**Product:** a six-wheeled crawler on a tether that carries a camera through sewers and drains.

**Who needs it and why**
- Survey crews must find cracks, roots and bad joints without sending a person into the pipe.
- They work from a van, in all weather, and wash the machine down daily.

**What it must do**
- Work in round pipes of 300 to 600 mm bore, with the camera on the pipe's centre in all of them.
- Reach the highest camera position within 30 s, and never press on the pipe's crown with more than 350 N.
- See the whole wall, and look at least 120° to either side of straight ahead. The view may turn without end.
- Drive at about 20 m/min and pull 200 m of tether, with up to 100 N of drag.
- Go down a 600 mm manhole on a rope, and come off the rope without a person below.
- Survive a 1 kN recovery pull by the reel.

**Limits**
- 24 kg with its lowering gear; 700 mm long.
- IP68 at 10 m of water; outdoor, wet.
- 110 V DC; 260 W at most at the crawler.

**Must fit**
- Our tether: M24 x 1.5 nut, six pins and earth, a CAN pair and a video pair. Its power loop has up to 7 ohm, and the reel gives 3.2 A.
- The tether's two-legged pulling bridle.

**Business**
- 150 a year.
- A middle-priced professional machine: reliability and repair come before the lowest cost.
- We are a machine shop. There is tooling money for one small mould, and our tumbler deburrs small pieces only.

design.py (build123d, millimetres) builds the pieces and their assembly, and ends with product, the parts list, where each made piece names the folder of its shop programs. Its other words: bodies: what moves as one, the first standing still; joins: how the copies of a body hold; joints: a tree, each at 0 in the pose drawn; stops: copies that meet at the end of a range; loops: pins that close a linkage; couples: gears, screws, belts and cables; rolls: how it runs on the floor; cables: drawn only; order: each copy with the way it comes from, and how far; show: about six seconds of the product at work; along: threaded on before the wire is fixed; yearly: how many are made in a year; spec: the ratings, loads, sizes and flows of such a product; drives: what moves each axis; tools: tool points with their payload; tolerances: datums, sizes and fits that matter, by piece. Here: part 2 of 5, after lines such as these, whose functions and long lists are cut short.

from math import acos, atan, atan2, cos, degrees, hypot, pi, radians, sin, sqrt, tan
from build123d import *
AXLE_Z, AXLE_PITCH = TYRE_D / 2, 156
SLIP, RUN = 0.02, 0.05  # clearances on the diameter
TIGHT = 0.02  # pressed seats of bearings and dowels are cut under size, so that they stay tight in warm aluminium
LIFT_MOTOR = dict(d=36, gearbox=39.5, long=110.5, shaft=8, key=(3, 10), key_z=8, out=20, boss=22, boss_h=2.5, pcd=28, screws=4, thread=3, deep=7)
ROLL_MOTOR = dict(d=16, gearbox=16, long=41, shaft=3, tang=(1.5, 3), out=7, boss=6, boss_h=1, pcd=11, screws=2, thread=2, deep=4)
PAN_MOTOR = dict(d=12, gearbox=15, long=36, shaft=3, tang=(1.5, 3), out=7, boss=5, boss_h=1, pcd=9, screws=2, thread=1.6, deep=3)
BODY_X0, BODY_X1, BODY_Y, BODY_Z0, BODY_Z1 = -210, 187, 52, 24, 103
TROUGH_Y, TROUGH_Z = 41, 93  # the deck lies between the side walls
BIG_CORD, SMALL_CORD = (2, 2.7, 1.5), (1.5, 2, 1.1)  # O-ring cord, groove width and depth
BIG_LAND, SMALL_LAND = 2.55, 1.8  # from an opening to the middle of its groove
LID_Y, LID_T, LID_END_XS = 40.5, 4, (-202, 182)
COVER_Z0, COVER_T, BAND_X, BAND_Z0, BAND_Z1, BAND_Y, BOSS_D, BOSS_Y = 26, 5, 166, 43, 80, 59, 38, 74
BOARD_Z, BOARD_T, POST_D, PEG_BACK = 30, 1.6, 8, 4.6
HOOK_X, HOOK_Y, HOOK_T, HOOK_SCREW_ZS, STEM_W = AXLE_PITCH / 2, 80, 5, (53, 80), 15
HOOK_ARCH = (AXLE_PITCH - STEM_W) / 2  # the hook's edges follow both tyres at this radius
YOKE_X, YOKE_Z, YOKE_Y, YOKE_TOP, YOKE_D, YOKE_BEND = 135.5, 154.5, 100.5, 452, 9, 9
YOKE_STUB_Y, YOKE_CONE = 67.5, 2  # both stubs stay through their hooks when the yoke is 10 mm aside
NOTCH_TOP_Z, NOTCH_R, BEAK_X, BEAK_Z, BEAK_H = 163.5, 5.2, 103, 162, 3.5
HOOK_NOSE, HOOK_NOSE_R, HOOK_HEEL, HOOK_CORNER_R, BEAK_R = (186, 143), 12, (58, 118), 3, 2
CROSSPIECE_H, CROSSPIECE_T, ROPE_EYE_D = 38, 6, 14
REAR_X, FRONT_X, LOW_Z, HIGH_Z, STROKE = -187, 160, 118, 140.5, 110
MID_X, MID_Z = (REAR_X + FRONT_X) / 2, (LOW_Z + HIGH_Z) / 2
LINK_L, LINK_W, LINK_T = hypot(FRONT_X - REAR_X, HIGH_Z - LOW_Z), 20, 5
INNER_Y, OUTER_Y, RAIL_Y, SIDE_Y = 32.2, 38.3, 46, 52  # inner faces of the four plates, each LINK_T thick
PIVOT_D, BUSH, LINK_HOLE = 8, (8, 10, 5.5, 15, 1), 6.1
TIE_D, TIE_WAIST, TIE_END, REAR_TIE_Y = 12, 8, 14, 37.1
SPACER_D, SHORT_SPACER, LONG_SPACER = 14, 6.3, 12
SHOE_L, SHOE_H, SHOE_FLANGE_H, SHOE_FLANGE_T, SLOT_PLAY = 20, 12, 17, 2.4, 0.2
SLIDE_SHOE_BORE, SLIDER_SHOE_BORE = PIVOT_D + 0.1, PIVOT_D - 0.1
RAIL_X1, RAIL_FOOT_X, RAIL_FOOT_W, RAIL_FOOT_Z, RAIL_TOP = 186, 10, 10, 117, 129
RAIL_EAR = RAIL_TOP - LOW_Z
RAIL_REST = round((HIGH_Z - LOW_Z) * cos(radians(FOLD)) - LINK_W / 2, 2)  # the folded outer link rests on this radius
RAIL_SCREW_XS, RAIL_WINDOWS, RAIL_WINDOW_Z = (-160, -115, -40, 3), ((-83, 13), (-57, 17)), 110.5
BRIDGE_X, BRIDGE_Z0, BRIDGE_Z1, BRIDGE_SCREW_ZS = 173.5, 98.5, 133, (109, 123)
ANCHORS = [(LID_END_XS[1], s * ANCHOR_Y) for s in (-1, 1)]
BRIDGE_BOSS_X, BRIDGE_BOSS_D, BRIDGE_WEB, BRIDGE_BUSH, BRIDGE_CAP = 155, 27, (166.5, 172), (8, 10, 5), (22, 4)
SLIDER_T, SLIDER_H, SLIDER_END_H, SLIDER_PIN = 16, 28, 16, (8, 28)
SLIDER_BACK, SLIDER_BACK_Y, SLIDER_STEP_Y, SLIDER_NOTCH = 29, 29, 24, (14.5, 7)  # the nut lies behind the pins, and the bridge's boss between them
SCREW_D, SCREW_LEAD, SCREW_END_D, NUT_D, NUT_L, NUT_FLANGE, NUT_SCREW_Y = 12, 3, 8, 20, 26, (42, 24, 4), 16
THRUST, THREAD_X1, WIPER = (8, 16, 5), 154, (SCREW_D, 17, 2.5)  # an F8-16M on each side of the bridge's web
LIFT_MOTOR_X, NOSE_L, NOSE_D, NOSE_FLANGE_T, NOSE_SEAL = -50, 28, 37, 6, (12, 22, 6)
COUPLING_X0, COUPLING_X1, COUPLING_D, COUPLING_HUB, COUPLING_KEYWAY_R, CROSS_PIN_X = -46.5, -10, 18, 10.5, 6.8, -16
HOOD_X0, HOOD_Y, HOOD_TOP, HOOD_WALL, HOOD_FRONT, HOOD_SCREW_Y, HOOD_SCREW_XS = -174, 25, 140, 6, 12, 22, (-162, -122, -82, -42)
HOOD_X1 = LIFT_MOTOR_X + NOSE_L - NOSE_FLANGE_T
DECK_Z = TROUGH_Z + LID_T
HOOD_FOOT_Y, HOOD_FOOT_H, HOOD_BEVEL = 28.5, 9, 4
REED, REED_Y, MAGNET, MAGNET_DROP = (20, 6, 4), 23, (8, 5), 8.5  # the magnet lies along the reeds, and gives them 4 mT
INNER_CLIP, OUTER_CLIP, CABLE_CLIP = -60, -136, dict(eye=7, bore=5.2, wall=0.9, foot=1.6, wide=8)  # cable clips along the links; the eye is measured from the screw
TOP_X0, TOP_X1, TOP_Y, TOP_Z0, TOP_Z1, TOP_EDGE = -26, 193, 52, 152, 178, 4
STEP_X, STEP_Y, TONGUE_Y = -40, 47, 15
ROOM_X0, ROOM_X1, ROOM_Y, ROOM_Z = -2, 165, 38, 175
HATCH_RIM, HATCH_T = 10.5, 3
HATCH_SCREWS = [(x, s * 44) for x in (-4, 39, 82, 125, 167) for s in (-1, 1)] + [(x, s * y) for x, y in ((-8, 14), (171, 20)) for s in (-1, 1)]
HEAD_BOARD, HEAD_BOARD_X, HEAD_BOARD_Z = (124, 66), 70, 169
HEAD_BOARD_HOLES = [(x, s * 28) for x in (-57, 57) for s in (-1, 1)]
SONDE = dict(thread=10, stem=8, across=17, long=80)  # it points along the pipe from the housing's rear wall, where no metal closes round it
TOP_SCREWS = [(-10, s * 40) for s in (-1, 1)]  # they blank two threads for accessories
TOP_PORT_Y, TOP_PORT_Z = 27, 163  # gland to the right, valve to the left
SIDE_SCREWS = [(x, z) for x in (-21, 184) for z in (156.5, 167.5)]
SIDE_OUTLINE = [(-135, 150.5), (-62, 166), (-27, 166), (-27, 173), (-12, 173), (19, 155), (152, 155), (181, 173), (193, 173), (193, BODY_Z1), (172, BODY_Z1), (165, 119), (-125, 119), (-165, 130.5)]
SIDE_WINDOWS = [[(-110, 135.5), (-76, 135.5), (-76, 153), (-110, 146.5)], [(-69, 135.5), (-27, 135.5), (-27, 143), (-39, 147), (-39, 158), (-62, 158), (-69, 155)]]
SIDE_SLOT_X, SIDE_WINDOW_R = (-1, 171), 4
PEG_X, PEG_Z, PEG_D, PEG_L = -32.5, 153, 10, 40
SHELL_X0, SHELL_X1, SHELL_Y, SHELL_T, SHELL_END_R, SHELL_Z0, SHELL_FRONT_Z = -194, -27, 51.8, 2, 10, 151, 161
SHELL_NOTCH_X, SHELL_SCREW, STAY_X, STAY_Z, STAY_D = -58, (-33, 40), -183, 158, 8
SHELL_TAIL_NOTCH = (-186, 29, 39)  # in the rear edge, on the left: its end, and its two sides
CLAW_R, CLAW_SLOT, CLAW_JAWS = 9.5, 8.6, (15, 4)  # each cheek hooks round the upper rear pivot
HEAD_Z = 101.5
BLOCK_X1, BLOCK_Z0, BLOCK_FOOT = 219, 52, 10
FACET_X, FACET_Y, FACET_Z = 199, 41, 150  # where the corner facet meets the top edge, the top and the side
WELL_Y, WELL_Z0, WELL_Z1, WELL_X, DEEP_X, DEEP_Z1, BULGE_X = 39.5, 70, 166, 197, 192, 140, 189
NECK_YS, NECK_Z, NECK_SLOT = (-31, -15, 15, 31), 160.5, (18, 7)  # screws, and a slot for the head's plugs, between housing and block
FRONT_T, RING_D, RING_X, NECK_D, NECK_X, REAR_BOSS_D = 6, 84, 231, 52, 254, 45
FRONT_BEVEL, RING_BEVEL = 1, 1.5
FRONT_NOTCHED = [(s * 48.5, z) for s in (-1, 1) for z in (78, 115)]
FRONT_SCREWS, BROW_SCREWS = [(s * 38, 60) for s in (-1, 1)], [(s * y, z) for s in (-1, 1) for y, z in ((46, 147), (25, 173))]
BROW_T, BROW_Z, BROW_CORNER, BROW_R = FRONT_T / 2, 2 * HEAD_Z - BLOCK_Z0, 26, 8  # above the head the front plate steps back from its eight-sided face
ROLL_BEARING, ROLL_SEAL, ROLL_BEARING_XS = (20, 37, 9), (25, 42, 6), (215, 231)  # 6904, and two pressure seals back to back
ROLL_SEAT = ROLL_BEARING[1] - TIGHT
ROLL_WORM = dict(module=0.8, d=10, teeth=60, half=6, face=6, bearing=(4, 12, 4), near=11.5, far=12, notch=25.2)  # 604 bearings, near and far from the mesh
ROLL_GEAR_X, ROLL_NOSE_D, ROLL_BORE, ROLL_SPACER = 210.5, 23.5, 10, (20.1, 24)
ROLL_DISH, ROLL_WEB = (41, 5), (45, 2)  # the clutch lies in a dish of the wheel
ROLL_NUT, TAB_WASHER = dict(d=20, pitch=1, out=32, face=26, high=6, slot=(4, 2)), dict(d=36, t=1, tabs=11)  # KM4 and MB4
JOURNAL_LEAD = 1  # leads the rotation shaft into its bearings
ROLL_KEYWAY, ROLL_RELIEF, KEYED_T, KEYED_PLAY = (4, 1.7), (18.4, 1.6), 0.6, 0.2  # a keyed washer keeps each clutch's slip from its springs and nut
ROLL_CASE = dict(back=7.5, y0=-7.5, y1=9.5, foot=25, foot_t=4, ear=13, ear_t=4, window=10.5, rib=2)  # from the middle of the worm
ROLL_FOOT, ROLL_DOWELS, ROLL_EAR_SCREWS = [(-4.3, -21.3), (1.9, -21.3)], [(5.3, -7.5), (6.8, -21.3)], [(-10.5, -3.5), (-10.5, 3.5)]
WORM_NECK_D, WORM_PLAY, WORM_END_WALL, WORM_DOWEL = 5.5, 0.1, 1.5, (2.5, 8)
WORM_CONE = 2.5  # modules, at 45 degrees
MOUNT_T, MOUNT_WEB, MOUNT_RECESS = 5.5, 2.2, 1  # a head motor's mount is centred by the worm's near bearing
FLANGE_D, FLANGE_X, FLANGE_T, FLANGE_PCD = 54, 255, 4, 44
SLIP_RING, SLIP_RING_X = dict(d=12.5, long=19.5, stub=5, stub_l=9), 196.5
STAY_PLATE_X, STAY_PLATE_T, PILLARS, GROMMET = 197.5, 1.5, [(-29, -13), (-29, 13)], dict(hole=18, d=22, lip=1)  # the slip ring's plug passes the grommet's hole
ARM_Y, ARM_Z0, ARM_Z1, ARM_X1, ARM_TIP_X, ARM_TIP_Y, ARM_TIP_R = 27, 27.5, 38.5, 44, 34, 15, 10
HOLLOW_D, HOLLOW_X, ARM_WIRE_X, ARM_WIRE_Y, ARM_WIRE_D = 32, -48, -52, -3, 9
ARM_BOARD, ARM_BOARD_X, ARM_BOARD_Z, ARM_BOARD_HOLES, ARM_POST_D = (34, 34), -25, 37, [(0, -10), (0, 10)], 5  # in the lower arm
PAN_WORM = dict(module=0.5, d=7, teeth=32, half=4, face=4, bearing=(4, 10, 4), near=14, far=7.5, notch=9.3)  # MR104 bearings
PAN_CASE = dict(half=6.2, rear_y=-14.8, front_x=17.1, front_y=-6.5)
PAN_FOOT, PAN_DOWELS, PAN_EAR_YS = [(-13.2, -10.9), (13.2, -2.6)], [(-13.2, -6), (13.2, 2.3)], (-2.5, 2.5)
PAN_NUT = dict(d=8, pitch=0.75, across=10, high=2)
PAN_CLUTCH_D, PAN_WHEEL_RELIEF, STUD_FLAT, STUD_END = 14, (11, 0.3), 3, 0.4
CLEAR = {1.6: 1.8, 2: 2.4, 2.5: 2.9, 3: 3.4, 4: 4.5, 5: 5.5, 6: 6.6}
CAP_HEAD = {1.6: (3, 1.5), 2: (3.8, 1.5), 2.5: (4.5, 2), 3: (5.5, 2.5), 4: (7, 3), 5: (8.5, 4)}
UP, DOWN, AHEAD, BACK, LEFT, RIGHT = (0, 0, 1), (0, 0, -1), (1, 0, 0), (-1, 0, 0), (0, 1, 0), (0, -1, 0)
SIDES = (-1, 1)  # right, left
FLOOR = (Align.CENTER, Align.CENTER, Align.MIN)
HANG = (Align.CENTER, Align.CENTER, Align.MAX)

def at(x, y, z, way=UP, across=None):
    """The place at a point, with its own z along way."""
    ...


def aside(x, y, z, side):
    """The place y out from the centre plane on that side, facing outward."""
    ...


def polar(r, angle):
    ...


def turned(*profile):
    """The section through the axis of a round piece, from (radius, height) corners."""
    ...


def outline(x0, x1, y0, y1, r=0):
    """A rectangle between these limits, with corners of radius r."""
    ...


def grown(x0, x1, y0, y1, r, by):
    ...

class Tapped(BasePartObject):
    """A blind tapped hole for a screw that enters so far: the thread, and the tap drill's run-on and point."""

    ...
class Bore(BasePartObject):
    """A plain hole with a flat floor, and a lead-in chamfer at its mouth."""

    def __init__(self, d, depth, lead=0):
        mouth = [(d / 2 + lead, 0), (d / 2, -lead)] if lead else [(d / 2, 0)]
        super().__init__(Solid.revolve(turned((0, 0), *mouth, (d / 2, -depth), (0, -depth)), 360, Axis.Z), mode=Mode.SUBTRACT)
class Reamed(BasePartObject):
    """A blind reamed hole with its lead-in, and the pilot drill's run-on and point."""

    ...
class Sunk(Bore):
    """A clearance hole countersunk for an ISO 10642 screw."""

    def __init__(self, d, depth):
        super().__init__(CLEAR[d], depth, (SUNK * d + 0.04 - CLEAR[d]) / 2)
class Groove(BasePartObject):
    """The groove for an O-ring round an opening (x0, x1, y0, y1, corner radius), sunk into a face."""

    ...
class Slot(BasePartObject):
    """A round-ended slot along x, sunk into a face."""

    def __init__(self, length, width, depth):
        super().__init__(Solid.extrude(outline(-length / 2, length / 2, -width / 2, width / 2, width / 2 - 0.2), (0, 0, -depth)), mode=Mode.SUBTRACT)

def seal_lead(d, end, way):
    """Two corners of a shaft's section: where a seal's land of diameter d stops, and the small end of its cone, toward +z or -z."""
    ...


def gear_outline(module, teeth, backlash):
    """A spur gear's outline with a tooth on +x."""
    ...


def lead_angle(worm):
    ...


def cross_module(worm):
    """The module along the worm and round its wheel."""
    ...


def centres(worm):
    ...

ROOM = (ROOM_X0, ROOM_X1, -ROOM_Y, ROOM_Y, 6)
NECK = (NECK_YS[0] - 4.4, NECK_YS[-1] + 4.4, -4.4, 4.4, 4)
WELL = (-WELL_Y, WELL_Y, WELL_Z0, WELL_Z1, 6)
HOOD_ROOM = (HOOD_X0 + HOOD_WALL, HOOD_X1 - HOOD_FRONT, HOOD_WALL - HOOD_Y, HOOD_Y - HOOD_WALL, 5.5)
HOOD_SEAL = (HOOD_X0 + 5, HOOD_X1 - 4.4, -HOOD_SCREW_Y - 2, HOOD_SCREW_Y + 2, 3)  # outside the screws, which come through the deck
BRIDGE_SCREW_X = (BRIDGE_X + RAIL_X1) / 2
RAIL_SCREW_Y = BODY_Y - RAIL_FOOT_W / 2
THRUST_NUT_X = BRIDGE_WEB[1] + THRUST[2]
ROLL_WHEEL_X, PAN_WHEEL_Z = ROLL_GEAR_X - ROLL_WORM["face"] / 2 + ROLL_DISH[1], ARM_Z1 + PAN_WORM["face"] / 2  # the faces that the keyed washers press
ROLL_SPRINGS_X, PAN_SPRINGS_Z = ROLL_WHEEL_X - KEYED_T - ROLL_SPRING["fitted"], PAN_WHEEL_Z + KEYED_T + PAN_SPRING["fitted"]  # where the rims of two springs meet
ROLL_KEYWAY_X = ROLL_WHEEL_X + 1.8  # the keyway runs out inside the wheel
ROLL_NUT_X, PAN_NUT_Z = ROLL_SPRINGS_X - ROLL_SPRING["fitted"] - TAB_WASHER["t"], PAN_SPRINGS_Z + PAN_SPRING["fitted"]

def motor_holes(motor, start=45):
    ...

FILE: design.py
def make_hook():
    """Drawn flat: x forward, y up. The yoke slides up the ramp, rests in the dimple and lifts in the notch; on a slack rope it falls out backward, and frees the crawler."""
    rear, front = lambda a, r=HOOK_ARCH: (polar(r, a)[0], AXLE_Z + polar(r, a)[1]), lambda a, r=HOOK_ARCH: (AXLE_PITCH + polar(r, a)[0], AXLE_Z + polar(r, a)[1])
    foot, ramp = HOOK_SCREW_ZS[0] - 3, YOKE_Z - YOKE_D / 2 + 1
    with BuildPart() as hook:
        with BuildSketch() as shape:
            with BuildLine():
                ThreePointArc((HOOK_X - STEM_W / 2, foot), (HOOK_X, foot - STEM_W / 2), (HOOK_X + STEM_W / 2, foot))
                Line((HOOK_X + STEM_W / 2, foot), front(180))
                ThreePointArc(front(180), front(130), front(70))
                Line(front(70), HOOK_NOSE)
                ThreePointArc(HOOK_NOSE, (163, 169), (136, 176.5))
                ThreePointArc((136, 176.5), (118, 173), (BEAK_X, BEAK_Z + BEAK_H))
                Polyline((BEAK_X, BEAK_Z + BEAK_H), (BEAK_X, BEAK_Z), (YOKE_X - NOTCH_R, BEAK_Z), (YOKE_X - NOTCH_R, NOTCH_TOP_Z))
                ThreePointArc((YOKE_X - NOTCH_R, NOTCH_TOP_Z), (YOKE_X, NOTCH_TOP_Z + NOTCH_R), (YOKE_X + NOTCH_R, NOTCH_TOP_Z))
                Polyline((YOKE_X + NOTCH_R, NOTCH_TOP_Z), (YOKE_X + NOTCH_R, ramp), (YOKE_X - NOTCH_R, ramp), (110, 137), HOOK_HEEL, rear(40))
                ThreePointArc(rear(40), rear(20), rear(0))
                Line(rear(0), (HOOK_X - STEM_W / 2, foot))
            make_face()
            for r, corners in ((HOOK_NOSE_R, [HOOK_NOSE]), (HOOK_CORNER_R, [front(70), HOOK_HEEL, rear(40)]), (BEAK_R, [(BEAK_X, BEAK_Z), (BEAK_X, BEAK_Z + BEAK_H)])):
                fillet([shape.vertices().sort_by_distance((*corner, 0))[0] for corner in corners], r)
            with Locations((YOKE_X, YOKE_Z + 0.1)):
                Circle(YOKE_D / 2 + 0.1, mode=Mode.SUBTRACT)
            with BuildSketch(mode=Mode.SUBTRACT) as windows:
                Polygon((73.5, 90), (82.5, 90), (88, 104), (100, 123), (64.5, 111), align=None)
                Polygon((151, 145), (177, 142), (170, 155), (151, 167), align=None)
                fillet(windows.vertices(), 1.5)
            with Locations(*[(HOOK_X, z) for z in HOOK_SCREW_ZS]):
                Circle(CLEAR[5] / 2, mode=Mode.SUBTRACT)
        extrude(amount=HOOK_T)
    return hook.part


def make_hook_spacer():
    pitch = HOOK_SCREW_ZS[1] - HOOK_SCREW_ZS[0]
    with BuildPart() as spacer:
        with BuildSketch():
            SlotCenterToCenter(pitch, STEM_W, rotation=90)
            with GridLocations(0, pitch, 1, 2):
                Circle(CLEAR[5] / 2, mode=Mode.SUBTRACT)
        extrude(amount=HOOK_Y - BOSS_Y)
    return spacer.part


def make_yoke_rod():
    """From the corner: the stub runs along +x, the rod up."""
    with BuildPart() as rod:
        with BuildLine() as path:
            FilletPolyline((0, 0, YOKE_TOP - YOKE_Z), (0, 0, 0), (YOKE_Y - YOKE_STUB_Y, 0, 0), radius=YOKE_BEND)
        with BuildSketch(Plane.XY.offset(YOKE_TOP - YOKE_Z)):
            Circle(YOKE_D / 2)
        sweep(path=path.line)
        chamfer(rod.faces().filter_by(GeomType.PLANE).edges(), YOKE_CONE)
    return rod.part


def make_crosspiece():
    with BuildPart() as bar:
        with BuildSketch():
            Rectangle(2 * YOKE_Y - YOKE_D, CROSSPIECE_H)
            with Locations((0, 3)):
                Circle(ROPE_EYE_D / 2, mode=Mode.SUBTRACT)  # for the lowering rope
        extrude(amount=CROSSPIECE_T)
    return bar.part


# ================================================================ Scissor lift
def base_rail(side):
    """Drawn flat: x forward, y up, z to the right. Its ear reaches in to the inner link, so that the pivot isn't overhung."""
    slot = outline(FRONT_X - STROKE - SHOE_L / 2, FRONT_X + SHOE_L / 2 + 1, LOW_Z - (SHOE_H + SLOT_PLAY) / 2, LOW_Z + (SHOE_H + SLOT_PLAY) / 2, 2.8)
    rear, brow = REAR_X - RAIL_EAR, Vector(REAR_X, LOW_Z) + polar(RAIL_EAR, 45)
    with BuildPart() as rail:
        with BuildSketch(Plane.XY.offset(RAIL_Y)) as blade:
            with BuildLine():
                Polyline((rear, LOW_Z), (rear, BODY_Z1), (RAIL_X1, BODY_Z1), (RAIL_X1, RAIL_TOP), (RAIL_FOOT_X + 22, RAIL_TOP), (RAIL_FOOT_X + 7, RAIL_FOOT_Z), (brow.X + brow.Y - RAIL_FOOT_Z, RAIL_FOOT_Z), brow)
                ThreePointArc(brow, (REAR_X, LOW_Z + RAIL_EAR), (rear, LOW_Z))
            make_face()
            fillet([v for v in blade.vertices() if v.Y > BODY_Z1 + 1 and v.X > brow.X + 1], 4)
        extrude(amount=LINK_T)
        with BuildSketch(Plane.XY.offset(BODY_Y)):
            add(blade.sketch_local)
            add(outline(BODY_X0, RAIL_FOOT_X, 0, HIGH_Z), mode=Mode.INTERSECT)
        extrude(amount=-RAIL_FOOT_W)
        with Locations((REAR_X, LOW_Z, OUTER_Y)):
            Cylinder(RAIL_REST, RAIL_Y - OUTER_Y, align=FLOOR)
        extrude(slot, BODY_Y, mode=Mode.SUBTRACT)
        for x, length in RAIL_WINDOWS:
            extrude(outline(x - length / 2, x + length / 2, RAIL_WINDOW_Z - 3.3, RAIL_WINDOW_Z + 3.3, 2.8), BODY_Y, mode=Mode.SUBTRACT)
        with Locations((REAR_X, LOW_Z, BODY_Y), at(REAR_X, LOW_Z, OUTER_Y, DOWN)):
            Bore(BUSH[1], BODY_Y - OUTER_Y, 0.3)
        with Locations(*[(BRIDGE_SCREW_X, z, RAIL_Y + LINK_T) for z in BRIDGE_SCREW_ZS]):
            Sunk(4, LINK_T)
        with Locations(*[at(x, RAIL_FOOT_Z, RAIL_SCREW_Y, LEFT) for x in RAIL_SCREW_XS]):
            Bore(CLEAR[4], RAIL_FOOT_Z - BODY_Z1)
            Bore(7.5, RAIL_FOOT_Z - BODY_Z1 - 6)
        if side > 0:
            mirror(about=Plane.XY, mode=Mode.REPLACE)
    return rail.part


def make_right_rail():
    return base_rail(-1)


def make_left_rail():
    return base_rail(1)


def make_bridge():
    """Joins the rails' front ends, and takes the screw's thrust both ways in a sealed, greased boss. About the screw's axis: x to the left, y up, z forward."""
    t, rest = RAIL_X1 - BRIDGE_X, BODY_Z1 - LOW_Z
    with BuildPart() as bridge:
        extrude(outline(-RAIL_Y, RAIL_Y, rest, RAIL_TOP - LOW_Z), t)
        extrude(outline(0.1 - TROUGH_Y, TROUGH_Y - 0.1, BRIDGE_Z0 - LOW_Z, rest), t)  # locates between the side walls
        with BuildSketch():
            Polygon((-22, RAIL_TOP - LOW_Z), (22, RAIL_TOP - LOW_Z), (10, BRIDGE_Z1 - LOW_Z), (-10, BRIDGE_Z1 - LOW_Z), align=None)
        extrude(amount=t)
        with Locations(*[(s * (TROUGH_Y - 0.1), rest, t) for s in SIDES]):
            Bore(5, t)  # corner reliefs
        Cylinder(BRIDGE_BOSS_D / 2, BRIDGE_X - BRIDGE_BOSS_X, align=HANG)
        with Locations(at(0, 0, BRIDGE_BOSS_X - BRIDGE_X, DOWN)):
            Bore(NOSE_SEAL[1], NOSE_SEAL[2], 0.4)
            Bore(THRUST[1] + 0.1, BRIDGE_WEB[0] - BRIDGE_BOSS_X)
            Bore(BRIDGE_BUSH[1], RAIL_X1 - BRIDGE_BOSS_X)
        with Locations((0, 0, t)):
            Bore(*BRIDGE_CAP, 0.4)
            Bore(BRIDGE_CAP[0] - 2, RAIL_X1 - THRUST_NUT_X)  # room for the nut's socket
            Bore(THRUST[1] + 0.1, RAIL_X1 - BRIDGE_WEB[1])
        with Locations(*[at(s * RAIL_Y, z - LOW_Z, t / 2, (s, 0, 0)) for s in SIDES for z in BRIDGE_SCREW_ZS]):
            Tapped(4, 12 - LINK_T)
        with Locations(*[at(y, RAIL_TOP - LOW_Z, x - BRIDGE_X, LEFT) for x, y in ANCHORS]):
            Bore(CLEAR[4], RAIL_TOP - BRIDGE_Z0)
    return bridge.part


SLIDER_PIN_Y = RAIL_Y + LINK_T - 0.5 - SLIDER_PIN[1]


def make_slider():
    """Carries the nut and the lower ends of the outer links. About the screw's axis: x to the left, y up, z forward from the pins."""
    high, front = SLIDER_H / 2, SLIDER_T / 2
    half = [(SLIDER_BACK_Y, -SLIDER_BACK), (REAR_TIE_Y, -front), (REAR_TIE_Y, front), (SLIDER_NOTCH[0], front), (SLIDER_NOTCH[0], -SLIDER_NOTCH[1])]
    with BuildPart() as slider:
        with BuildSketch(Plane.XZ) as plan:
            Polygon(*half, *[(-x, z) for x, z in half[::-1]], align=None)
            fillet([v for v in plan.vertices() if abs(v.X) < SLIDER_NOTCH[0] + 1], 4.2)
        extrude(amount=high, both=True)
        for s in SIDES:  # the folded inner links pass over its ends
            extrude(outline(*sorted((s * SLIDER_STEP_Y, s * RAIL_Y)), SLIDER_END_H / 2, SLIDER_H), SLIDER_BACK, both=True, mode=Mode.SUBTRACT)
        with Locations(at(0, 0, -SLIDER_BACK, DOWN)):
            Bore(NUT_D + 0.1, SLIDER_BACK, 0.5)
            with GridLocations(2 * NUT_SCREW_Y, 0, 2, 1):
                Tapped(4, 14 - NUT_FLANGE[2])
        with Locations(*[at(s * REAR_TIE_Y, 0, 0, (s, 0, 0)) for s in SIDES]):
            Reamed(SLIDER_PIN[0] - TIGHT, REAR_TIE_Y - SLIDER_PIN_Y + 0.2, 0.4)
        with Locations(at(REED_Y, -MAGNET_DROP, -SLIDER_BACK, DOWN)):
            Bore(MAGNET[0] + 0.1, MAGNET[1])
    return slider.part


def make_thrust_sleeve():
    """Bonded on the screw against the end of its thread; the bridge's seal runs on it."""
    bore, r, length = (SCREW_END_D + SLIP) / 2, NOSE_SEAL[0] / 2, BRIDGE_WEB[0] - THRUST[2] - THREAD_X1
    with BuildPart() as ring:
        revolve(turned((bore, 0), (r, 0), *seal_lead(NOSE_SEAL[0], length, 1), (bore, length)))
    return ring.part


def link(hole, clip):
    with BuildPart() as bar:
        with BuildSketch():
            SlotCenterToCenter(LINK_L, LINK_W)
            with GridLocations(LINK_L / 2, 0, 3, 1):
                Circle(hole / 2, mode=Mode.SUBTRACT)
            with Locations((clip, 0)):
                Circle(3 / 2, mode=Mode.SUBTRACT)  # M3, for the cable clip
        extrude(amount=LINK_T)
    return bar.part


def make_outer_link():
    return link(BUSH[1], OUTER_CLIP)


def make_inner_link():
    return link(LINK_HOLE, INNER_CLIP)


def tie(half):
    """A waisted bar between the two sides of the lift, tapped M6 at both ends."""
    r, waist = TIE_D / 2, TIE_WAIST / 2
    end = [(waist, half - TIE_END - 6), (r, half - TIE_END), (r, half - 0.5), (r - 0.5, half), (0, half)]
    with BuildPart() as bar:
        revolve(turned(*[(x, -z) for x, z in end[::-1]], *end))
        with Locations(at(0, 0, half), at(0, 0, -half, DOWN)):
            Tapped(6, 11 if half > INNER_Y else 11 - LINK_T)
    return bar.part


def make_link_tie():
    return tie(INNER_Y)


def make_rear_tie():
    return tie(REAR_TIE_Y)


def sleeve(bore, d, length):
    with BuildPart() as ring:
        revolve(turned((bore / 2, 0), (d / 2, 0), (d / 2, length), (bore / 2, length)))
    return ring.part


def make_short_spacer():
    return sleeve(PIVOT_D + 0.2, SPACER_D, SHORT_SPACER)


def make_long_spacer():
    return sleeve(PIVOT_D + 0.2, SPACER_D, LONG_SPACER)


def shoe(bore):
    with BuildPart() as pad:
        with BuildSketch():
            RectangleRounded(SHOE_L, SHOE_H, 3)
        extrude(amount=LINK_T - 0.1)
        with BuildSketch():
            RectangleRounded(SHOE_L, SHOE_FLANGE_H, 3)
        extrude(amount=-SHOE_FLANGE_T)
        with Locations((0, 0, LINK_T - 0.1)):
            Bore(bore, LINK_T + SHOE_FLANGE_T, 0.3)
    return pad.part


def make_slide_shoe():
    """Runs in a side plate, and turns on its pivot."""
    return shoe(SLIDE_SHOE_BORE)


def make_slider_shoe():
    """Runs in a base rail, pressed onto the slider's pin."""
    return shoe(SLIDER_SHOE_BORE)


def make_lift_hood():
    """Stands on the deck over the lift motor; z = 0 is its underside."""
    height, axis = HOOD_TOP - DECK_Z, LOW_Z - DECK_Z
    with BuildPart() as hood:
        extrude(outline(HOOD_X0, HOOD_X1, -HOOD_Y, HOOD_Y), height)
        chamfer(hood.edges().filter_by(Axis.X).group_by(Axis.Z)[-1], HOOD_BEVEL)
        extrude(outline(HOOD_X0, HOOD_X1, -HOOD_FOOT_Y, HOOD_FOOT_Y), HOOD_FOOT_H)
        extrude(outline(*HOOD_ROOM), axis + NOSE_D / 2 + 0.5, mode=Mode.SUBTRACT)
        with Locations(at(0, 0, 0, DOWN)):
            Groove(HOOD_SEAL, SMALL_CORD)
        with Locations(at(HOOD_X1, 0, axis, AHEAD)):
            Bore(NOSE_D, HOOD_FRONT + 6, 0.5)
        with Locations(*[at(HOOD_X1, s * HOOD_SCREW_Y, axis, AHEAD) for s in SIDES]):
            Tapped(3, 12 - NOSE_FLANGE_T)
        with Locations(*[at(x, s * HOOD_SCREW_Y, 0, DOWN) for x in HOOD_SCREW_XS for s in SIDES]):
            Tapped(3, 10 - LID_T)
    return hood.part


NOSE_RING_Z = NOSE_L - NOSE_FLANGE_T - 5


def make_lift_nose():
    """Carries the lift motor and two seals; z = 0 is the motor's face."""
    r, flange, seal = (NOSE_D - RUN) / 2, NOSE_L - NOSE_FLANGE_T, NOSE_L - 2 * NOSE_SEAL[2]
    with BuildPart() as nose:
        revolve(turned((0, 0), (r - 0.5, 0), (r, 0.5), (r, NOSE_RING_Z - 1), (r - 1.1, NOSE_RING_Z - 1), (r - 1.1, NOSE_RING_Z + 1), (r, NOSE_RING_Z + 1), (r, flange), (0, flange)))
        with BuildSketch(Plane.XY.offset(flange)):
            RectangleRounded(2 * HOOD_Y + 1, NOSE_D + 2, 10)
        extrude(amount=NOSE_FLANGE_T)
        with Locations(at(0, 0, 0, DOWN)):
            Bore(LIFT_MOTOR["boss"] + 0.1, seal - 1.5, 0.4)
        with Locations((0, 0, NOSE_L)):
            Bore(NOSE_SEAL[1], 2 * NOSE_SEAL[2], 0.4)
            Bore(NOSE_SEAL[1] - 4, NOSE_L)
            with Locations(*motor_holes(LIFT_MOTOR)):
                Bore(CLEAR[3], NOSE_L)
            with GridLocations(2 * HOOD_SCREW_Y, 0, 2, 1):
                Bore(CLEAR[3], NOSE_FLANGE_T)
    return nose.part


def make_lift_coupling():
    """Its two bores don't meet, so water can't pass. It slides on the motor's key, so no thrust reaches the gearbox."""
    length, r, journal = COUPLING_X1 - COUPLING_X0, COUPLING_D / 2, NOSE_SEAL[0] / 2
    with BuildPart() as coupling:
        revolve(turned((0, 0), (r, 0), (r, COUPLING_HUB), (journal, COUPLING_HUB), *seal_lead(NOSE_SEAL[0], length, 1), (0, length)))
        with Locations(at(0, 0, 0, DOWN)):
            Reamed(LIFT_MOTOR["shaft"] + SLIP, LIFT_MOTOR_X + LIFT_MOTOR["out"] - COUPLING_X0 + 1, 0.4)
        with Locations((0, 0, length)):
            Reamed(SCREW_END_D + SLIP, 12, 0.4)
        with BuildSketch(), Locations((COUPLING_KEYWAY_R / 2, 0)):
            SlotOverall(COUPLING_KEYWAY_R, LIFT_MOTOR["key"][0] + RUN)  # the keyway is milled from the end, as the bore is blind
        extrude(amount=COUPLING_HUB + 1, mode=Mode.SUBTRACT)
        with Locations(at(journal, 0, CROSS_PIN_X - COUPLING_X0, AHEAD)):
            Bore(3, 2 * journal)
    return coupling.part


# ================================================================ Top housing
def make_side_plate():
    """Drawn flat: x forward, y up. When the lift is folded, its foot stands on the side cover."""
    r, slot = LINK_W / 2, (SHOE_H + SLOT_PLAY) / 2
    with BuildPart() as plate:
        with BuildSketch() as shape:
            with BuildLine():
                Polyline((REAR_X, HIGH_Z + r), *SIDE_OUTLINE, (REAR_X, HIGH_Z - r))
                ThreePointArc((REAR_X, HIGH_Z - r), (REAR_X - r, HIGH_Z), (REAR_X, HIGH_Z + r))
            make_face()
            for corners in SIDE_WINDOWS:
                Polygon(*corners, align=None, mode=Mode.SUBTRACT)
            tail = SIDE_WINDOWS[0][0][0]
            fillet([v for v in shape.vertices() if v.X > REAR_X + 1 and abs(v.X - tail) > 0.01], 2)
            fillet([v for v in shape.vertices() if abs(v.X - tail) < 0.01], SIDE_WINDOW_R)
            add(outline(*SIDE_SLOT_X, HIGH_Z - slot, HIGH_Z + slot, 2.8), mode=Mode.SUBTRACT)
            with Locations(*SIDE_SCREWS, (PEG_X, PEG_Z)):
                Circle(CLEAR[5] / 2, mode=Mode.SUBTRACT)
            with Locations((REAR_X, HIGH_Z)):
                Circle((PIVOT_D + SLIP) / 2, mode=Mode.SUBTRACT)
        extrude(amount=LINK_T)
    return plate.part


def make_peg():
    r = PEG_D / 2
    with BuildPart() as peg:
        revolve(turned((0, 0), (r, 0), (r, PEG_L - 1), (r - 1, PEG_L), (0, PEG_L)))
        with Locations(at(0, 0, 0, DOWN)):
            Tapped(5, 12 - LINK_T)
    return peg.part


HATCH = (ROOM_X0 - HATCH_RIM, ROOM_X1 + HATCH_RIM, -ROOM_Y - HATCH_RIM, ROOM_Y + HATCH_RIM, 6)
HEAD_POSTS = [(HEAD_BOARD_X + x, y) for x, y in HEAD_BOARD_HOLES]


def make_top_housing():
    """A sealed box for the head board, open below."""
    seat = TOP_Z0 + HATCH_T
    with BuildPart() as housing:
        extrude(Plane.XY.offset(TOP_Z0) * outline(TOP_X0, TOP_X1, -TOP_Y, TOP_Y), TOP_Z1 - TOP_Z0)
        fillet(housing.edges().filter_by(Axis.X).group_by(Axis.Z)[-1], TOP_EDGE)
        extrude(Plane.XY.offset(TOP_Z0) * outline(STEP_X, TOP_X0, -STEP_Y, STEP_Y), TOP_Z1 - SHELL_T - TOP_Z0)  # under the rear cover
        extrude(Plane.XY.offset(TOP_Z0) * outline(STEP_X, TOP_X0, -TONGUE_Y, TONGUE_Y), TOP_Z1 - TOP_Z0)
        for side in SIDES:
            extrude(Plane.XY.offset(TOP_Z1 - 5) * outline(TOP_X0, TOP_X0 + 6, *sorted((side * STEP_Y, side * TOP_Y))), 5, mode=Mode.SUBTRACT)
        extrude(Plane.XY.offset(TOP_Z0) * grown(*HATCH, 0.2), HATCH_T, mode=Mode.SUBTRACT)
        extrude(Plane.XY.offset(seat) * outline(*ROOM), HEAD_BOARD_Z - seat, mode=Mode.SUBTRACT)
        with BuildSketch(Plane.XY.offset(HEAD_BOARD_Z)):
            add(outline(*ROOM))
            with Locations(*HEAD_POSTS):
                Circle(POST_D / 2 - 0.5, mode=Mode.SUBTRACT)
        extrude(amount=ROOM_Z - HEAD_BOARD_Z, mode=Mode.SUBTRACT)
        with Locations(at(0, 0, seat, DOWN)):
            Groove(ROOM, SMALL_CORD)
        with Locations(*[at(x, y, seat, DOWN) for x, y in HATCH_SCREWS]):
            Tapped(3, 8 - HATCH_T)
        with Locations(*[at(x, y, HEAD_BOARD_Z, DOWN) for x, y in HEAD_POSTS]):
            Tapped(3, 6 - BOARD_T)
        with Locations(*[aside(x, TOP_Y, z, s) for x, z in SIDE_SCREWS for s in SIDES]):
            Tapped(5, 12 - LINK_T)
        with Locations(*[(SHELL_SCREW[0], s * SHELL_SCREW[1], TOP_Z1 - SHELL_T) for s in SIDES]):
            Tapped(3, 8 - SHELL_T)
        with Locations(at(TOP_X1, 0, NECK_Z, AHEAD)):
            Groove(NECK, SMALL_CORD)
            Slot(*NECK_SLOT, TOP_X1 - ROOM_X1)
            with Locations(*[(y, 0) for y in NECK_YS]):
                Tapped(5, 12 - (WELL_X - TOP_X1))
        with Locations(*[(x, y, TOP_Z1) for x, y in TOP_SCREWS]):
            Tapped(5, 12)
        for y, thread in ((-TOP_PORT_Y, 12), (0, SONDE["thread"]), (TOP_PORT_Y, 8)):  # M12 x 1.5 for the gland, M10 x 1 for the sonde, M8 x 1 for the valve
            with Locations(at(STEP_X, y, TOP_PORT_Z, BACK)):
                Bore(thread, 11)
                Bore(thread - (1.5 if thread > 8 else 1), ROOM_X0 - STEP_X)
    return housing.part


def make_top_hatch():
    with BuildPart() as hatch:
        extrude(outline(*HATCH), HATCH_T)
        with Locations(*[at(x, y, 0, DOWN) for x, y in HATCH_SCREWS]):
            Sunk(3, HATCH_T)
    return hatch.part

def shell_cheek():
    """The rear cover from the side: x forward, y up."""
    end = (SHELL_X0 + SHELL_END_R - 3, SHELL_Z0 + SHELL_END_R)
    with BuildSketch() as cheek:
        Polygon((SHELL_X0, TOP_Z1), (SHELL_X0, end[1]), (end[0], SHELL_Z0), (SIDE_OUTLINE[0][0] + 10, SHELL_Z0), (SIDE_OUTLINE[1][0] - 10, SHELL_FRONT_Z), (SHELL_X1, SHELL_FRONT_Z), (SHELL_X1, TOP_Z1), align=None)
        with Locations(end):
            Circle(SHELL_END_R)
        with Locations((REAR_X, HIGH_Z)):
            Circle(CLAW_R)
        add(outline(REAR_X, REAR_X + CLAW_JAWS[0], HIGH_Z, SHELL_Z0))
        add(outline(REAR_X - CLAW_SLOT / 2, MID_X, HIGH_Z - CLAW_SLOT / 2, HIGH_Z + CLAW_SLOT / 2, CLAW_SLOT / 2 - 0.5), mode=Mode.SUBTRACT)
        add(outline(REAR_X + CLAW_JAWS[1], MID_X, LOW_Z, HIGH_Z), mode=Mode.SUBTRACT)
    return cheek.sketch


def make_rear_cover():
    with BuildPart() as cover:
        with BuildSketch(Plane.YZ.offset(SHELL_X0 - 5)):
            add(outline(-SHELL_Y, SHELL_Y, LOW_Z, TOP_Z1, TOP_EDGE))
            add(grown(-SHELL_Y, SHELL_Y, LOW_Z, TOP_Z1, TOP_EDGE, -SHELL_T), mode=Mode.SUBTRACT)
        extrude(amount=SHELL_X1 - SHELL_X0 + 5)
        extrude(Plane.XZ * shell_cheek(), TOP_Y, both=True, mode=Mode.INTERSECT)
        extrude(outline(SHELL_NOTCH_X, 0, -TONGUE_Y - 2, TONGUE_Y + 2, 2), TOP_Z1, mode=Mode.SUBTRACT)
        extrude(outline(BODY_X0, *SHELL_TAIL_NOTCH, 2), TOP_Z1, mode=Mode.SUBTRACT)
        with Locations(*[(SHELL_SCREW[0], s * SHELL_SCREW[1], TOP_Z1) for s in SIDES]):
            Sunk(3, SHELL_T)
        with Locations(*[aside(STAY_X, SHELL_Y, STAY_Z, s) for s in SIDES]):
            Sunk(2, SHELL_T)
    return cover.part


def make_cover_stay():
    half = SHELL_Y - SHELL_T
    with BuildPart() as stay:
        Cylinder(STAY_D / 2, 2 * half)
        with Locations(at(0, 0, half), at(0, 0, -half, DOWN)):
            Tapped(2, 6 - SHELL_T)
    return stay.part


# ================================================================ Front block and head rotation
def block_corners():
    """The front block from ahead, before its top corners are cut: x to the left, y up."""
    half = [(TOP_Y - BLOCK_FOOT, BLOCK_Z0), (TOP_Y, BLOCK_Z0 + BLOCK_FOOT), (TOP_Y, TOP_Z1)]
    return half + [(-y, z) for y, z in half[::-1]]


def facet_corners(side):
    return Vector(FACET_X, side * TOP_Y, TOP_Z1), Vector(BLOCK_X1, side * FACET_Y, TOP_Z1), Vector(BLOCK_X1, side * TOP_Y, FACET_Z)


def facet_plane(side):
    a, b, c = facet_corners(side)
    return Plane(a, z_dir=(b - a).cross(c - a) * side)


def facet_edges(side):
    """Where the facet meets the top and the side: both ends of each edge, and the normals of its two faces."""
    (a, b, c), normal = facet_corners(side), facet_plane(side).z_dir
    return [(a, b, normal, Vector(UP)), (a, c, normal, Vector(0, side, 0))]


class Blend(BasePartObject):
    """Rounds the straight outside edge between two faces, and runs out past both its ends."""

    def __init__(self, start, end, first, second, r):
        along, middle = (end - start).normalized(), (first + second).normalized()
        centre = start - middle * r / middle.dot(first) - along * 2 * r
        a, b = centre + first * r, centre + second * r
        corner = Face(Wire([Edge.make_three_point_arc(a, centre + middle * r, b), *Wire.make_polygon([b, b + middle * r, a + middle * r, a], close=False).edges()]))
        super().__init__(Solid.extrude(corner, end - start + along * 4 * r), mode=Mode.SUBTRACT)


def make_front_block():
    with BuildPart() as block:
        with BuildSketch(Plane.YZ.offset(TOP_X1)) as shape:
            Polygon(*block_corners(), align=None)
            fillet(shape.vertices(), TOP_EDGE)
        extrude(amount=BLOCK_X1 - TOP_X1)
        for side in SIDES:
            split(bisect_by=facet_plane(side), keep=Keep.BOTTOM)
            for edge in facet_edges(side):
                Blend(*edge, TOP_EDGE)
        extrude(Plane.YZ.offset(BULGE_X) * outline(-WELL_Y - 4, WELL_Y + 4, WELL_Z0 - 4, TOP_Z0, WELL[4] + 4), TOP_X1 - BULGE_X)  # its top lies against the housing's underside
        extrude(Plane.YZ.offset(WELL_X) * outline(*WELL), BLOCK_X1 - WELL_X, mode=Mode.SUBTRACT)
        extrude(Plane.YZ.offset(DEEP_X) * outline(-WELL_Y, WELL_Y, WELL_Z0, DEEP_Z1, WELL[4]), WELL_X - DEEP_X, mode=Mode.SUBTRACT)
        with Locations(at(BLOCK_X1, 0, 0, AHEAD)):
            Groove(WELL, SMALL_CORD)
            with Locations(*FRONT_SCREWS, *FRONT_NOTCHED, *BROW_SCREWS):
                Tapped(3, 8 - FRONT_T / 2)
        with Locations(at(WELL_X, 0, NECK_Z, AHEAD)):
            Slot(*NECK_SLOT, WELL_X - TOP_X1)
            with Locations(*[(y, 0) for y in NECK_YS]):
                Bore(CLEAR[5], WELL_X - TOP_X1)
    return block.part


ROLL_Y = centres(ROLL_WORM)


def make_front_plate():
    """Closes the front block and carries the whole rotation joint: x to the left, y up, z forward from its back."""
    z = lambda x: x - BLOCK_X1
    corners = block_corners()
    with BuildPart() as plate:
        with BuildSketch() as shape:
            Polygon(*corners[:2], (TOP_Y, FACET_Z), (FACET_Y, TOP_Z1), (-FACET_Y, TOP_Z1), (-TOP_Y, FACET_Z), *corners[-2:], align=None)
            fillet(shape.vertices(), TOP_EDGE)
        extrude(amount=BROW_T)
        with BuildSketch() as face:
            side, top = (TOP_Y, BROW_Z - BROW_CORNER), (TOP_Y - BROW_CORNER, BROW_Z)
            Polygon(*corners[:2], side, top, *[(-y, height) for y, height in (top, side)], *corners[-2:], align=None)
            fillet([v for v in face.vertices() if v.Y > HEAD_Z], BROW_R)
            fillet([v for v in face.vertices() if v.Y < HEAD_Z], TOP_EDGE)
        extrude(amount=FRONT_T)
        chamfer(plate.faces().sort_by(Axis.Z)[-1].edges(), FRONT_BEVEL)
        with Locations((0, HEAD_Z)):
            Cylinder(RING_D / 2, z(RING_X), align=FLOOR)
            chamfer(plate.faces().sort_by(Axis.Z)[-1].edges(), RING_BEVEL)
            Cylinder(NECK_D / 2, z(NECK_X), align=FLOOR)
            Cylinder(REAR_BOSS_D / 2, -z(ROLL_BEARING_XS[0]), align=HANG)
        with Locations((0, HEAD_Z, z(NECK_X))):
            Bore(ROLL_SEAL[1], 2 * ROLL_SEAL[2], 0.5)
            Bore(ROLL_SEAT, NECK_X - ROLL_BEARING_XS[1])
            Bore(ROLL_BEARING[1] - 3, NECK_X - ROLL_BEARING_XS[0])
        with Locations(at(0, HEAD_Z, z(ROLL_BEARING_XS[0]), DOWN)):
            Bore(ROLL_SEAT, ROLL_BEARING[2], 0.5)
        with BuildSketch(Plane.XY.offset(FRONT_T)):
            with Locations(*FRONT_SCREWS):
                Circle(3.1)
            with Locations(*[(y * 1.1, height) for y, height in FRONT_NOTCHED]):
                SlotCenterToCenter(0.2 * FRONT_NOTCHED[-1][0], 6.2)
        extrude(amount=-FRONT_T / 2, mode=Mode.SUBTRACT)
        with Locations(*[(y, height, FRONT_T / 2) for y, height in FRONT_SCREWS + FRONT_NOTCHED]):
            Bore(CLEAR[3], FRONT_T)
        with Locations(*[(y, height, BROW_T) for y, height in BROW_SCREWS]):
            Sunk(3, BROW_T)
        with Locations(*[at(y, HEAD_Z + dz, 0, DOWN) for y, dz in PILLARS], *[at(ROLL_Y + dy, HEAD_Z + dz, 0, DOWN) for dy, dz in ROLL_FOOT]):
            Tapped(3, 6)
        with Locations(*[at(ROLL_Y + dy, HEAD_Z + dz, 0, DOWN) for dy, dz in ROLL_DOWELS]):
            Reamed(WORM_DOWEL[0] + SLIP, WORM_DOWEL[1] - ROLL_CASE["foot_t"] + 0.3, 0.2)
    return plate.part


FLANGE_SCREWS = [polar(FLANGE_PCD / 2, 45 + 90 * k) for k in range(4)]
STUB_X = SLIP_RING_X + SLIP_RING["long"]


def make_rotation_shaft():
    """Hollow, for the slip ring; its flange closes the head's base, and its end has an M20 x 1 thread and a keyway for the clutch. z = 0 is the back of the flange."""
    z = lambda x: x - FLANGE_X
    r, land, flange, end, bore = ROLL_BEARING[0] / 2, ROLL_SEAL[0] / 2, (FLANGE_D - RUN) / 2, z(ROLL_NUT_X - ROLL_NUT["high"]), ROLL_BORE / 2
    shoulder, neck, (rear, front) = z(ROLL_BEARING_XS[1] + ROLL_BEARING[2]), ROLL_RELIEF[0] / 2, [z(ROLL_SPRINGS_X) + s * ROLL_RELIEF[1] / 2 for s in SIDES]
    wide, deep = ROLL_KEYWAY
    with BuildPart() as shaft:
        revolve(turned((7, end), (r - 0.6, end), (r, end + 0.6), (r, rear), (neck, rear), (neck, front), (r - 0.2, front), (r, front + JOURNAL_LEAD),
                       (r, shoulder), *seal_lead(ROLL_SEAL[0], shoulder, -1), (land, 0), (flange, 0), (flange, FLANGE_T - 0.5), (flange - 0.5, FLANGE_T),
                       (bore + 0.5, FLANGE_T), (bore, FLANGE_T - 0.5), (bore, z(STUB_X) + 1), (7, z(STUB_X) + 1)))
        extrude(Plane.YZ.offset(r - deep) * outline(-wide / 2, wide / 2, end - wide, z(ROLL_KEYWAY_X), 1.5), deep, mode=Mode.SUBTRACT)
        with Locations(*[at(x, y, 0, DOWN) for x, y in FLANGE_SCREWS]):
            Sunk(3, FLANGE_T)
    return shaft.part


def keyed_washer(d, shaft, floor, wide):
    """The face that a clutch slips on. Its tab, on +x, reaches in to the floor of a keyway or to a flat."""
    with BuildPart() as washer:
        with BuildSketch():
            Circle(d / 2)
            Circle((shaft + KEYED_PLAY) / 2, mode=Mode.SUBTRACT)
            add(outline(floor + KEYED_PLAY / 2, shaft / 2 + KEYED_PLAY, (KEYED_PLAY - wide) / 2, (wide - KEYED_PLAY) / 2))
        extrude(amount=KEYED_T)
    return washer.part


def make_rotation_washer():
    return keyed_washer(ROLL_NUT["face"], ROLL_NUT["d"], ROLL_NUT["d"] / 2 - ROLL_KEYWAY[1], ROLL_KEYWAY[0])


def make_pan_washer():
    return keyed_washer(PAN_CLUTCH_D, PAN_NUT["d"], STUD_FLAT, PAN_NUT["d"])


def make_bearing_spacer():
    return sleeve(*ROLL_SPACER, ROLL_BEARING_XS[1] - ROLL_BEARING_XS[0] - ROLL_BEARING[2])


def case_ends(size):
    """How far a worm's housing reaches from the mesh, toward the motor and away from it."""
    return size["near"] + size["bearing"][2] - MOUNT_RECESS, size["far"] + size["bearing"][2] + WORM_END_WALL


def worm(size, motor):
    """One start, right-handed, with a journal at each end. Both ends are coned to below the root, so that the thread leaves no feather edge; a groove lies on +x at z = 0, the slot for the motor's tang toward -z."""
    m, r, half, lead = size["module"], size["d"] / 2, size["half"], pi * cross_module(size)
    root, neck, journal = r - 1.25 * m, WORM_NECK_D / 2, (size["bearing"][0] - SLIP) / 2
    wide = lambda radius: lead / 4 + 0.04 * m + (radius - r) * tan(radians(20))
    groove = Solid.sweep(turned((root, -wide(root)), (r + 1.1 * m, -wide(r + 1.1 * m)), (r + 1.1 * m, wide(r + 1.1 * m)), (root, wide(root))), Wire([Edge.make_helix(lead, lead, r)]), is_frenet=True)
    turns = int(half / lead) + 2
    with BuildPart() as screw:
        Cylinder(r + m, 2 * half)
        chamfer(screw.edges().filter_by(GeomType.CIRCLE), WORM_CONE * m)
        for k in range(-turns, turns):
            add(groove.moved(Pos(0, 0, k * lead)), mode=Mode.SUBTRACT)
        for s, shoulder in zip(SIDES, (size["near"], size["far"])):
            end = shoulder + size["bearing"][2]
            revolve(turned(*[(x, s * z) for x, z in ((0, half), (neck, half), (neck, shoulder), (journal, shoulder), (journal, end - 0.2), (journal - 0.2, end), (0, end))]))
        with Locations((0, 0, -size["near"] - size["bearing"][2])):
            Box(motor["tang"][0] + 2 * RUN, WORM_NECK_D, motor["tang"][1], align=FLOOR, mode=Mode.SUBTRACT)
    return screw.part


def make_rotation_worm():
    return worm(ROLL_WORM, ROLL_MOTOR)


def make_pan_worm():
    return worm(PAN_WORM, PAN_MOTOR)


class WormTeeth(BasePartObject):
    """A worm's wheel: helical teeth about z = 0, one of them on +x."""

    def __init__(self, size):
        m, half = cross_module(size), size["face"] / 2
        twist = degrees(size["face"] * tan(radians(lead_angle(size))) / (m * size["teeth"] / 2))
        super().__init__(Solid.extrude_linear_with_rotation(gear_outline(m, size["teeth"], 0.08 * m).moved(Location((0, 0, -half), -twist / 2)), (0, 0, 0), (0, 0, 2 * half), twist))


def make_rotation_wheel():
    """The plate of a slip clutch: disc springs clamp it between a keyed washer and the bearing's inner ring."""
    floor, nose = ROLL_WHEEL_X - ROLL_GEAR_X, ROLL_BEARING_XS[0] - ROLL_GEAR_X
    with BuildPart() as wheel:
        WormTeeth(ROLL_WORM)
        Cylinder(ROLL_WEB[0] / 2, floor + ROLL_WEB[1], align=FLOOR)
        Cylinder(ROLL_NOSE_D / 2, nose, align=FLOOR)
        with Locations(at(0, 0, floor - ROLL_DISH[1], DOWN)):
            Bore(*ROLL_DISH, 0.3)
        with Locations((0, 0, nose)):
            Bore(ROLL_BEARING[0] + SLIP, nose - floor, 0.3)
    return wheel.part


def make_pan_wheel():
    """The plate of a slip clutch: disc springs clamp it between a keyed washer and the trunnion's collar, which it meets near its rim."""
    with BuildPart() as wheel:
        WormTeeth(PAN_WORM)
        with Locations((0, 0, PAN_WORM["face"] / 2)):
            Bore(*PAN_WHEEL_RELIEF)
        with Locations((0, 0, PAN_WORM["face"] / 2 - PAN_WHEEL_RELIEF[1])):
            Bore(PAN_NUT["d"] + SLIP, PAN_WORM["face"], 0.3)
    return wheel.part


class WormSeat(BasePartObject):
    """The bore for a worm with both its bearings, sunk from the motor's end. The far bearing's outer ring stands on its floor, and a recess clears the inner ring."""

    def __init__(self, size):
        r, recess, floor = (size["bearing"][1] + SLIP) / 2, size["bearing"][1] / 2 - 1.5, sum(case_ends(size)) - WORM_END_WALL + WORM_PLAY
        super().__init__(Solid.revolve(turned((0, 0), (r, 0), (r, -floor), (recess, -floor), (recess, -floor - 0.4), (0, -floor - 0.4)), 360, Axis.Z), mode=Mode.SUBTRACT)


def make_rotation_bracket():
    """About the middle of the worm. It houses the worm's bearings, and is dowelled to the front plate."""
    case, front, (top, bottom) = ROLL_CASE, BLOCK_X1 - ROLL_GEAR_X, case_ends(ROLL_WORM)
    floor = front - case["foot_t"]
    with BuildPart() as bracket:
        for x0, z0 in ((-case["back"], -bottom), (floor, -case["foot"]), (-case["ear"], top - case["ear_t"])):
            extrude(Plane.XY.offset(z0) * outline(x0, front, case["y0"], case["y1"]), top - z0)
        extrude(Plane.YZ.offset(floor) * outline(2 * case["y0"], case["y1"] - case["rib"], -case["window"], case["window"], 2.8), -floor - case["back"], mode=Mode.SUBTRACT)
        with Locations(at(front, -ROLL_Y, 0, AHEAD)):
            Bore(2 * ROLL_WORM["notch"], front + case["ear"])  # room for the wheel
        with Locations((0, 0, top)):
            WormSeat(ROLL_WORM)
            with Locations(*ROLL_EAR_SCREWS):
                Bore(2, case["ear_t"])  # M2
        with Locations(*[at(floor, y, z, BACK) for y, z in ROLL_FOOT]):
            Bore(CLEAR[3], case["foot_t"])
        with Locations(*[at(floor, y, z, BACK) for y, z in ROLL_DOWELS]):
            Bore(WORM_DOWEL[0] - TIGHT / 2, case["foot_t"])
    return bracket.part


def motor_mount(shape, size, motor, screws):
    """Closes a worm's housing. z = 0 is the motor's face, and the worm lies toward +z."""
    with BuildPart() as mount:
        extrude(shape, MOUNT_T)
        with Locations((0, 0, MOUNT_T)):
            Bore(size["bearing"][1] + SLIP, MOUNT_RECESS)
            Bore(size["bearing"][1] - 3, MOUNT_RECESS + 0.5)  # clears the inner ring
            Bore(motor["shaft"] + 0.5, MOUNT_T)
            with Locations(*motor_holes(motor)):
                Bore(CAP_HEAD[motor["thread"]][0] + 0.4, MOUNT_T - MOUNT_WEB)
                Bore(CLEAR[motor["thread"]], MOUNT_T)
            with Locations(*screws):
                Bore(CLEAR[2], MOUNT_T)
        with Locations(at(0, 0, 0, DOWN)):
            Bore(motor["boss"] + 0.1, motor["boss_h"] + 0.2)
    return mount.part


def make_rotation_mount():
    return motor_mount(outline(-ROLL_CASE["ear"], ROLL_MOTOR["d"] / 2, -ROLL_MOTOR["d"] / 2, ROLL_MOTOR["d"] / 2, 1), ROLL_WORM, ROLL_MOTOR, ROLL_EAR_SCREWS)


def make_slip_ring_plate():
    with BuildPart() as plate:
        with BuildSketch() as shape:
            Polygon((PILLARS[0][0] - 5, -18), (-10, -18), (14, -10), (14, 10), (-10, 18), (PILLARS[0][0] - 5, 18), align=None)
            fillet(shape.vertices(), 4)
            Circle(GROMMET["hole"] / 2, mode=Mode.SUBTRACT)
            with Locations(*PILLARS):
                Circle(CLEAR[3] / 2, mode=Mode.SUBTRACT)
        extrude(amount=STAY_PLATE_T)
    return plate.part


# ================================================================ Camera head (about the point where its axes cross)
PAN_Y = centres(PAN_WORM)
HOLLOW_RING = HOLLOW_D / 2 + SMALL_LAND
PAN_ENDS = case_ends(PAN_WORM)
STUD_RELIEF_Z, STUD_TOP_Z = PAN_WHEEL_Z - 0.8, PAN_NUT_Z + PAN_NUT["high"] + STUD_END  # the drive trunnion's thread runs out inside the wheel
PAN_EAR_SCREWS = [(y - PAN_Y, PAN_CASE["half"] / 2) for y in PAN_EAR_YS]  # about the worm's axis
ARM_POSTS = [(ARM_BOARD_X + x, y) for x, y in ARM_BOARD_HOLES]


def arm_plan(x0, x1):
    """An arm from above, with its blunt point."""
    tip = x1 - (ARM_X1 - ARM_TIP_X)
    plan = Face(Wire.make_polygon([(x0, -ARM_Y), (tip, -ARM_Y), (x1, -ARM_TIP_Y), (x1, ARM_TIP_Y), (tip, ARM_Y), (x0, ARM_Y)]))
    return plan.fillet_2d(ARM_TIP_R, plan.vertices().sort_by(Axis.X)[2:])
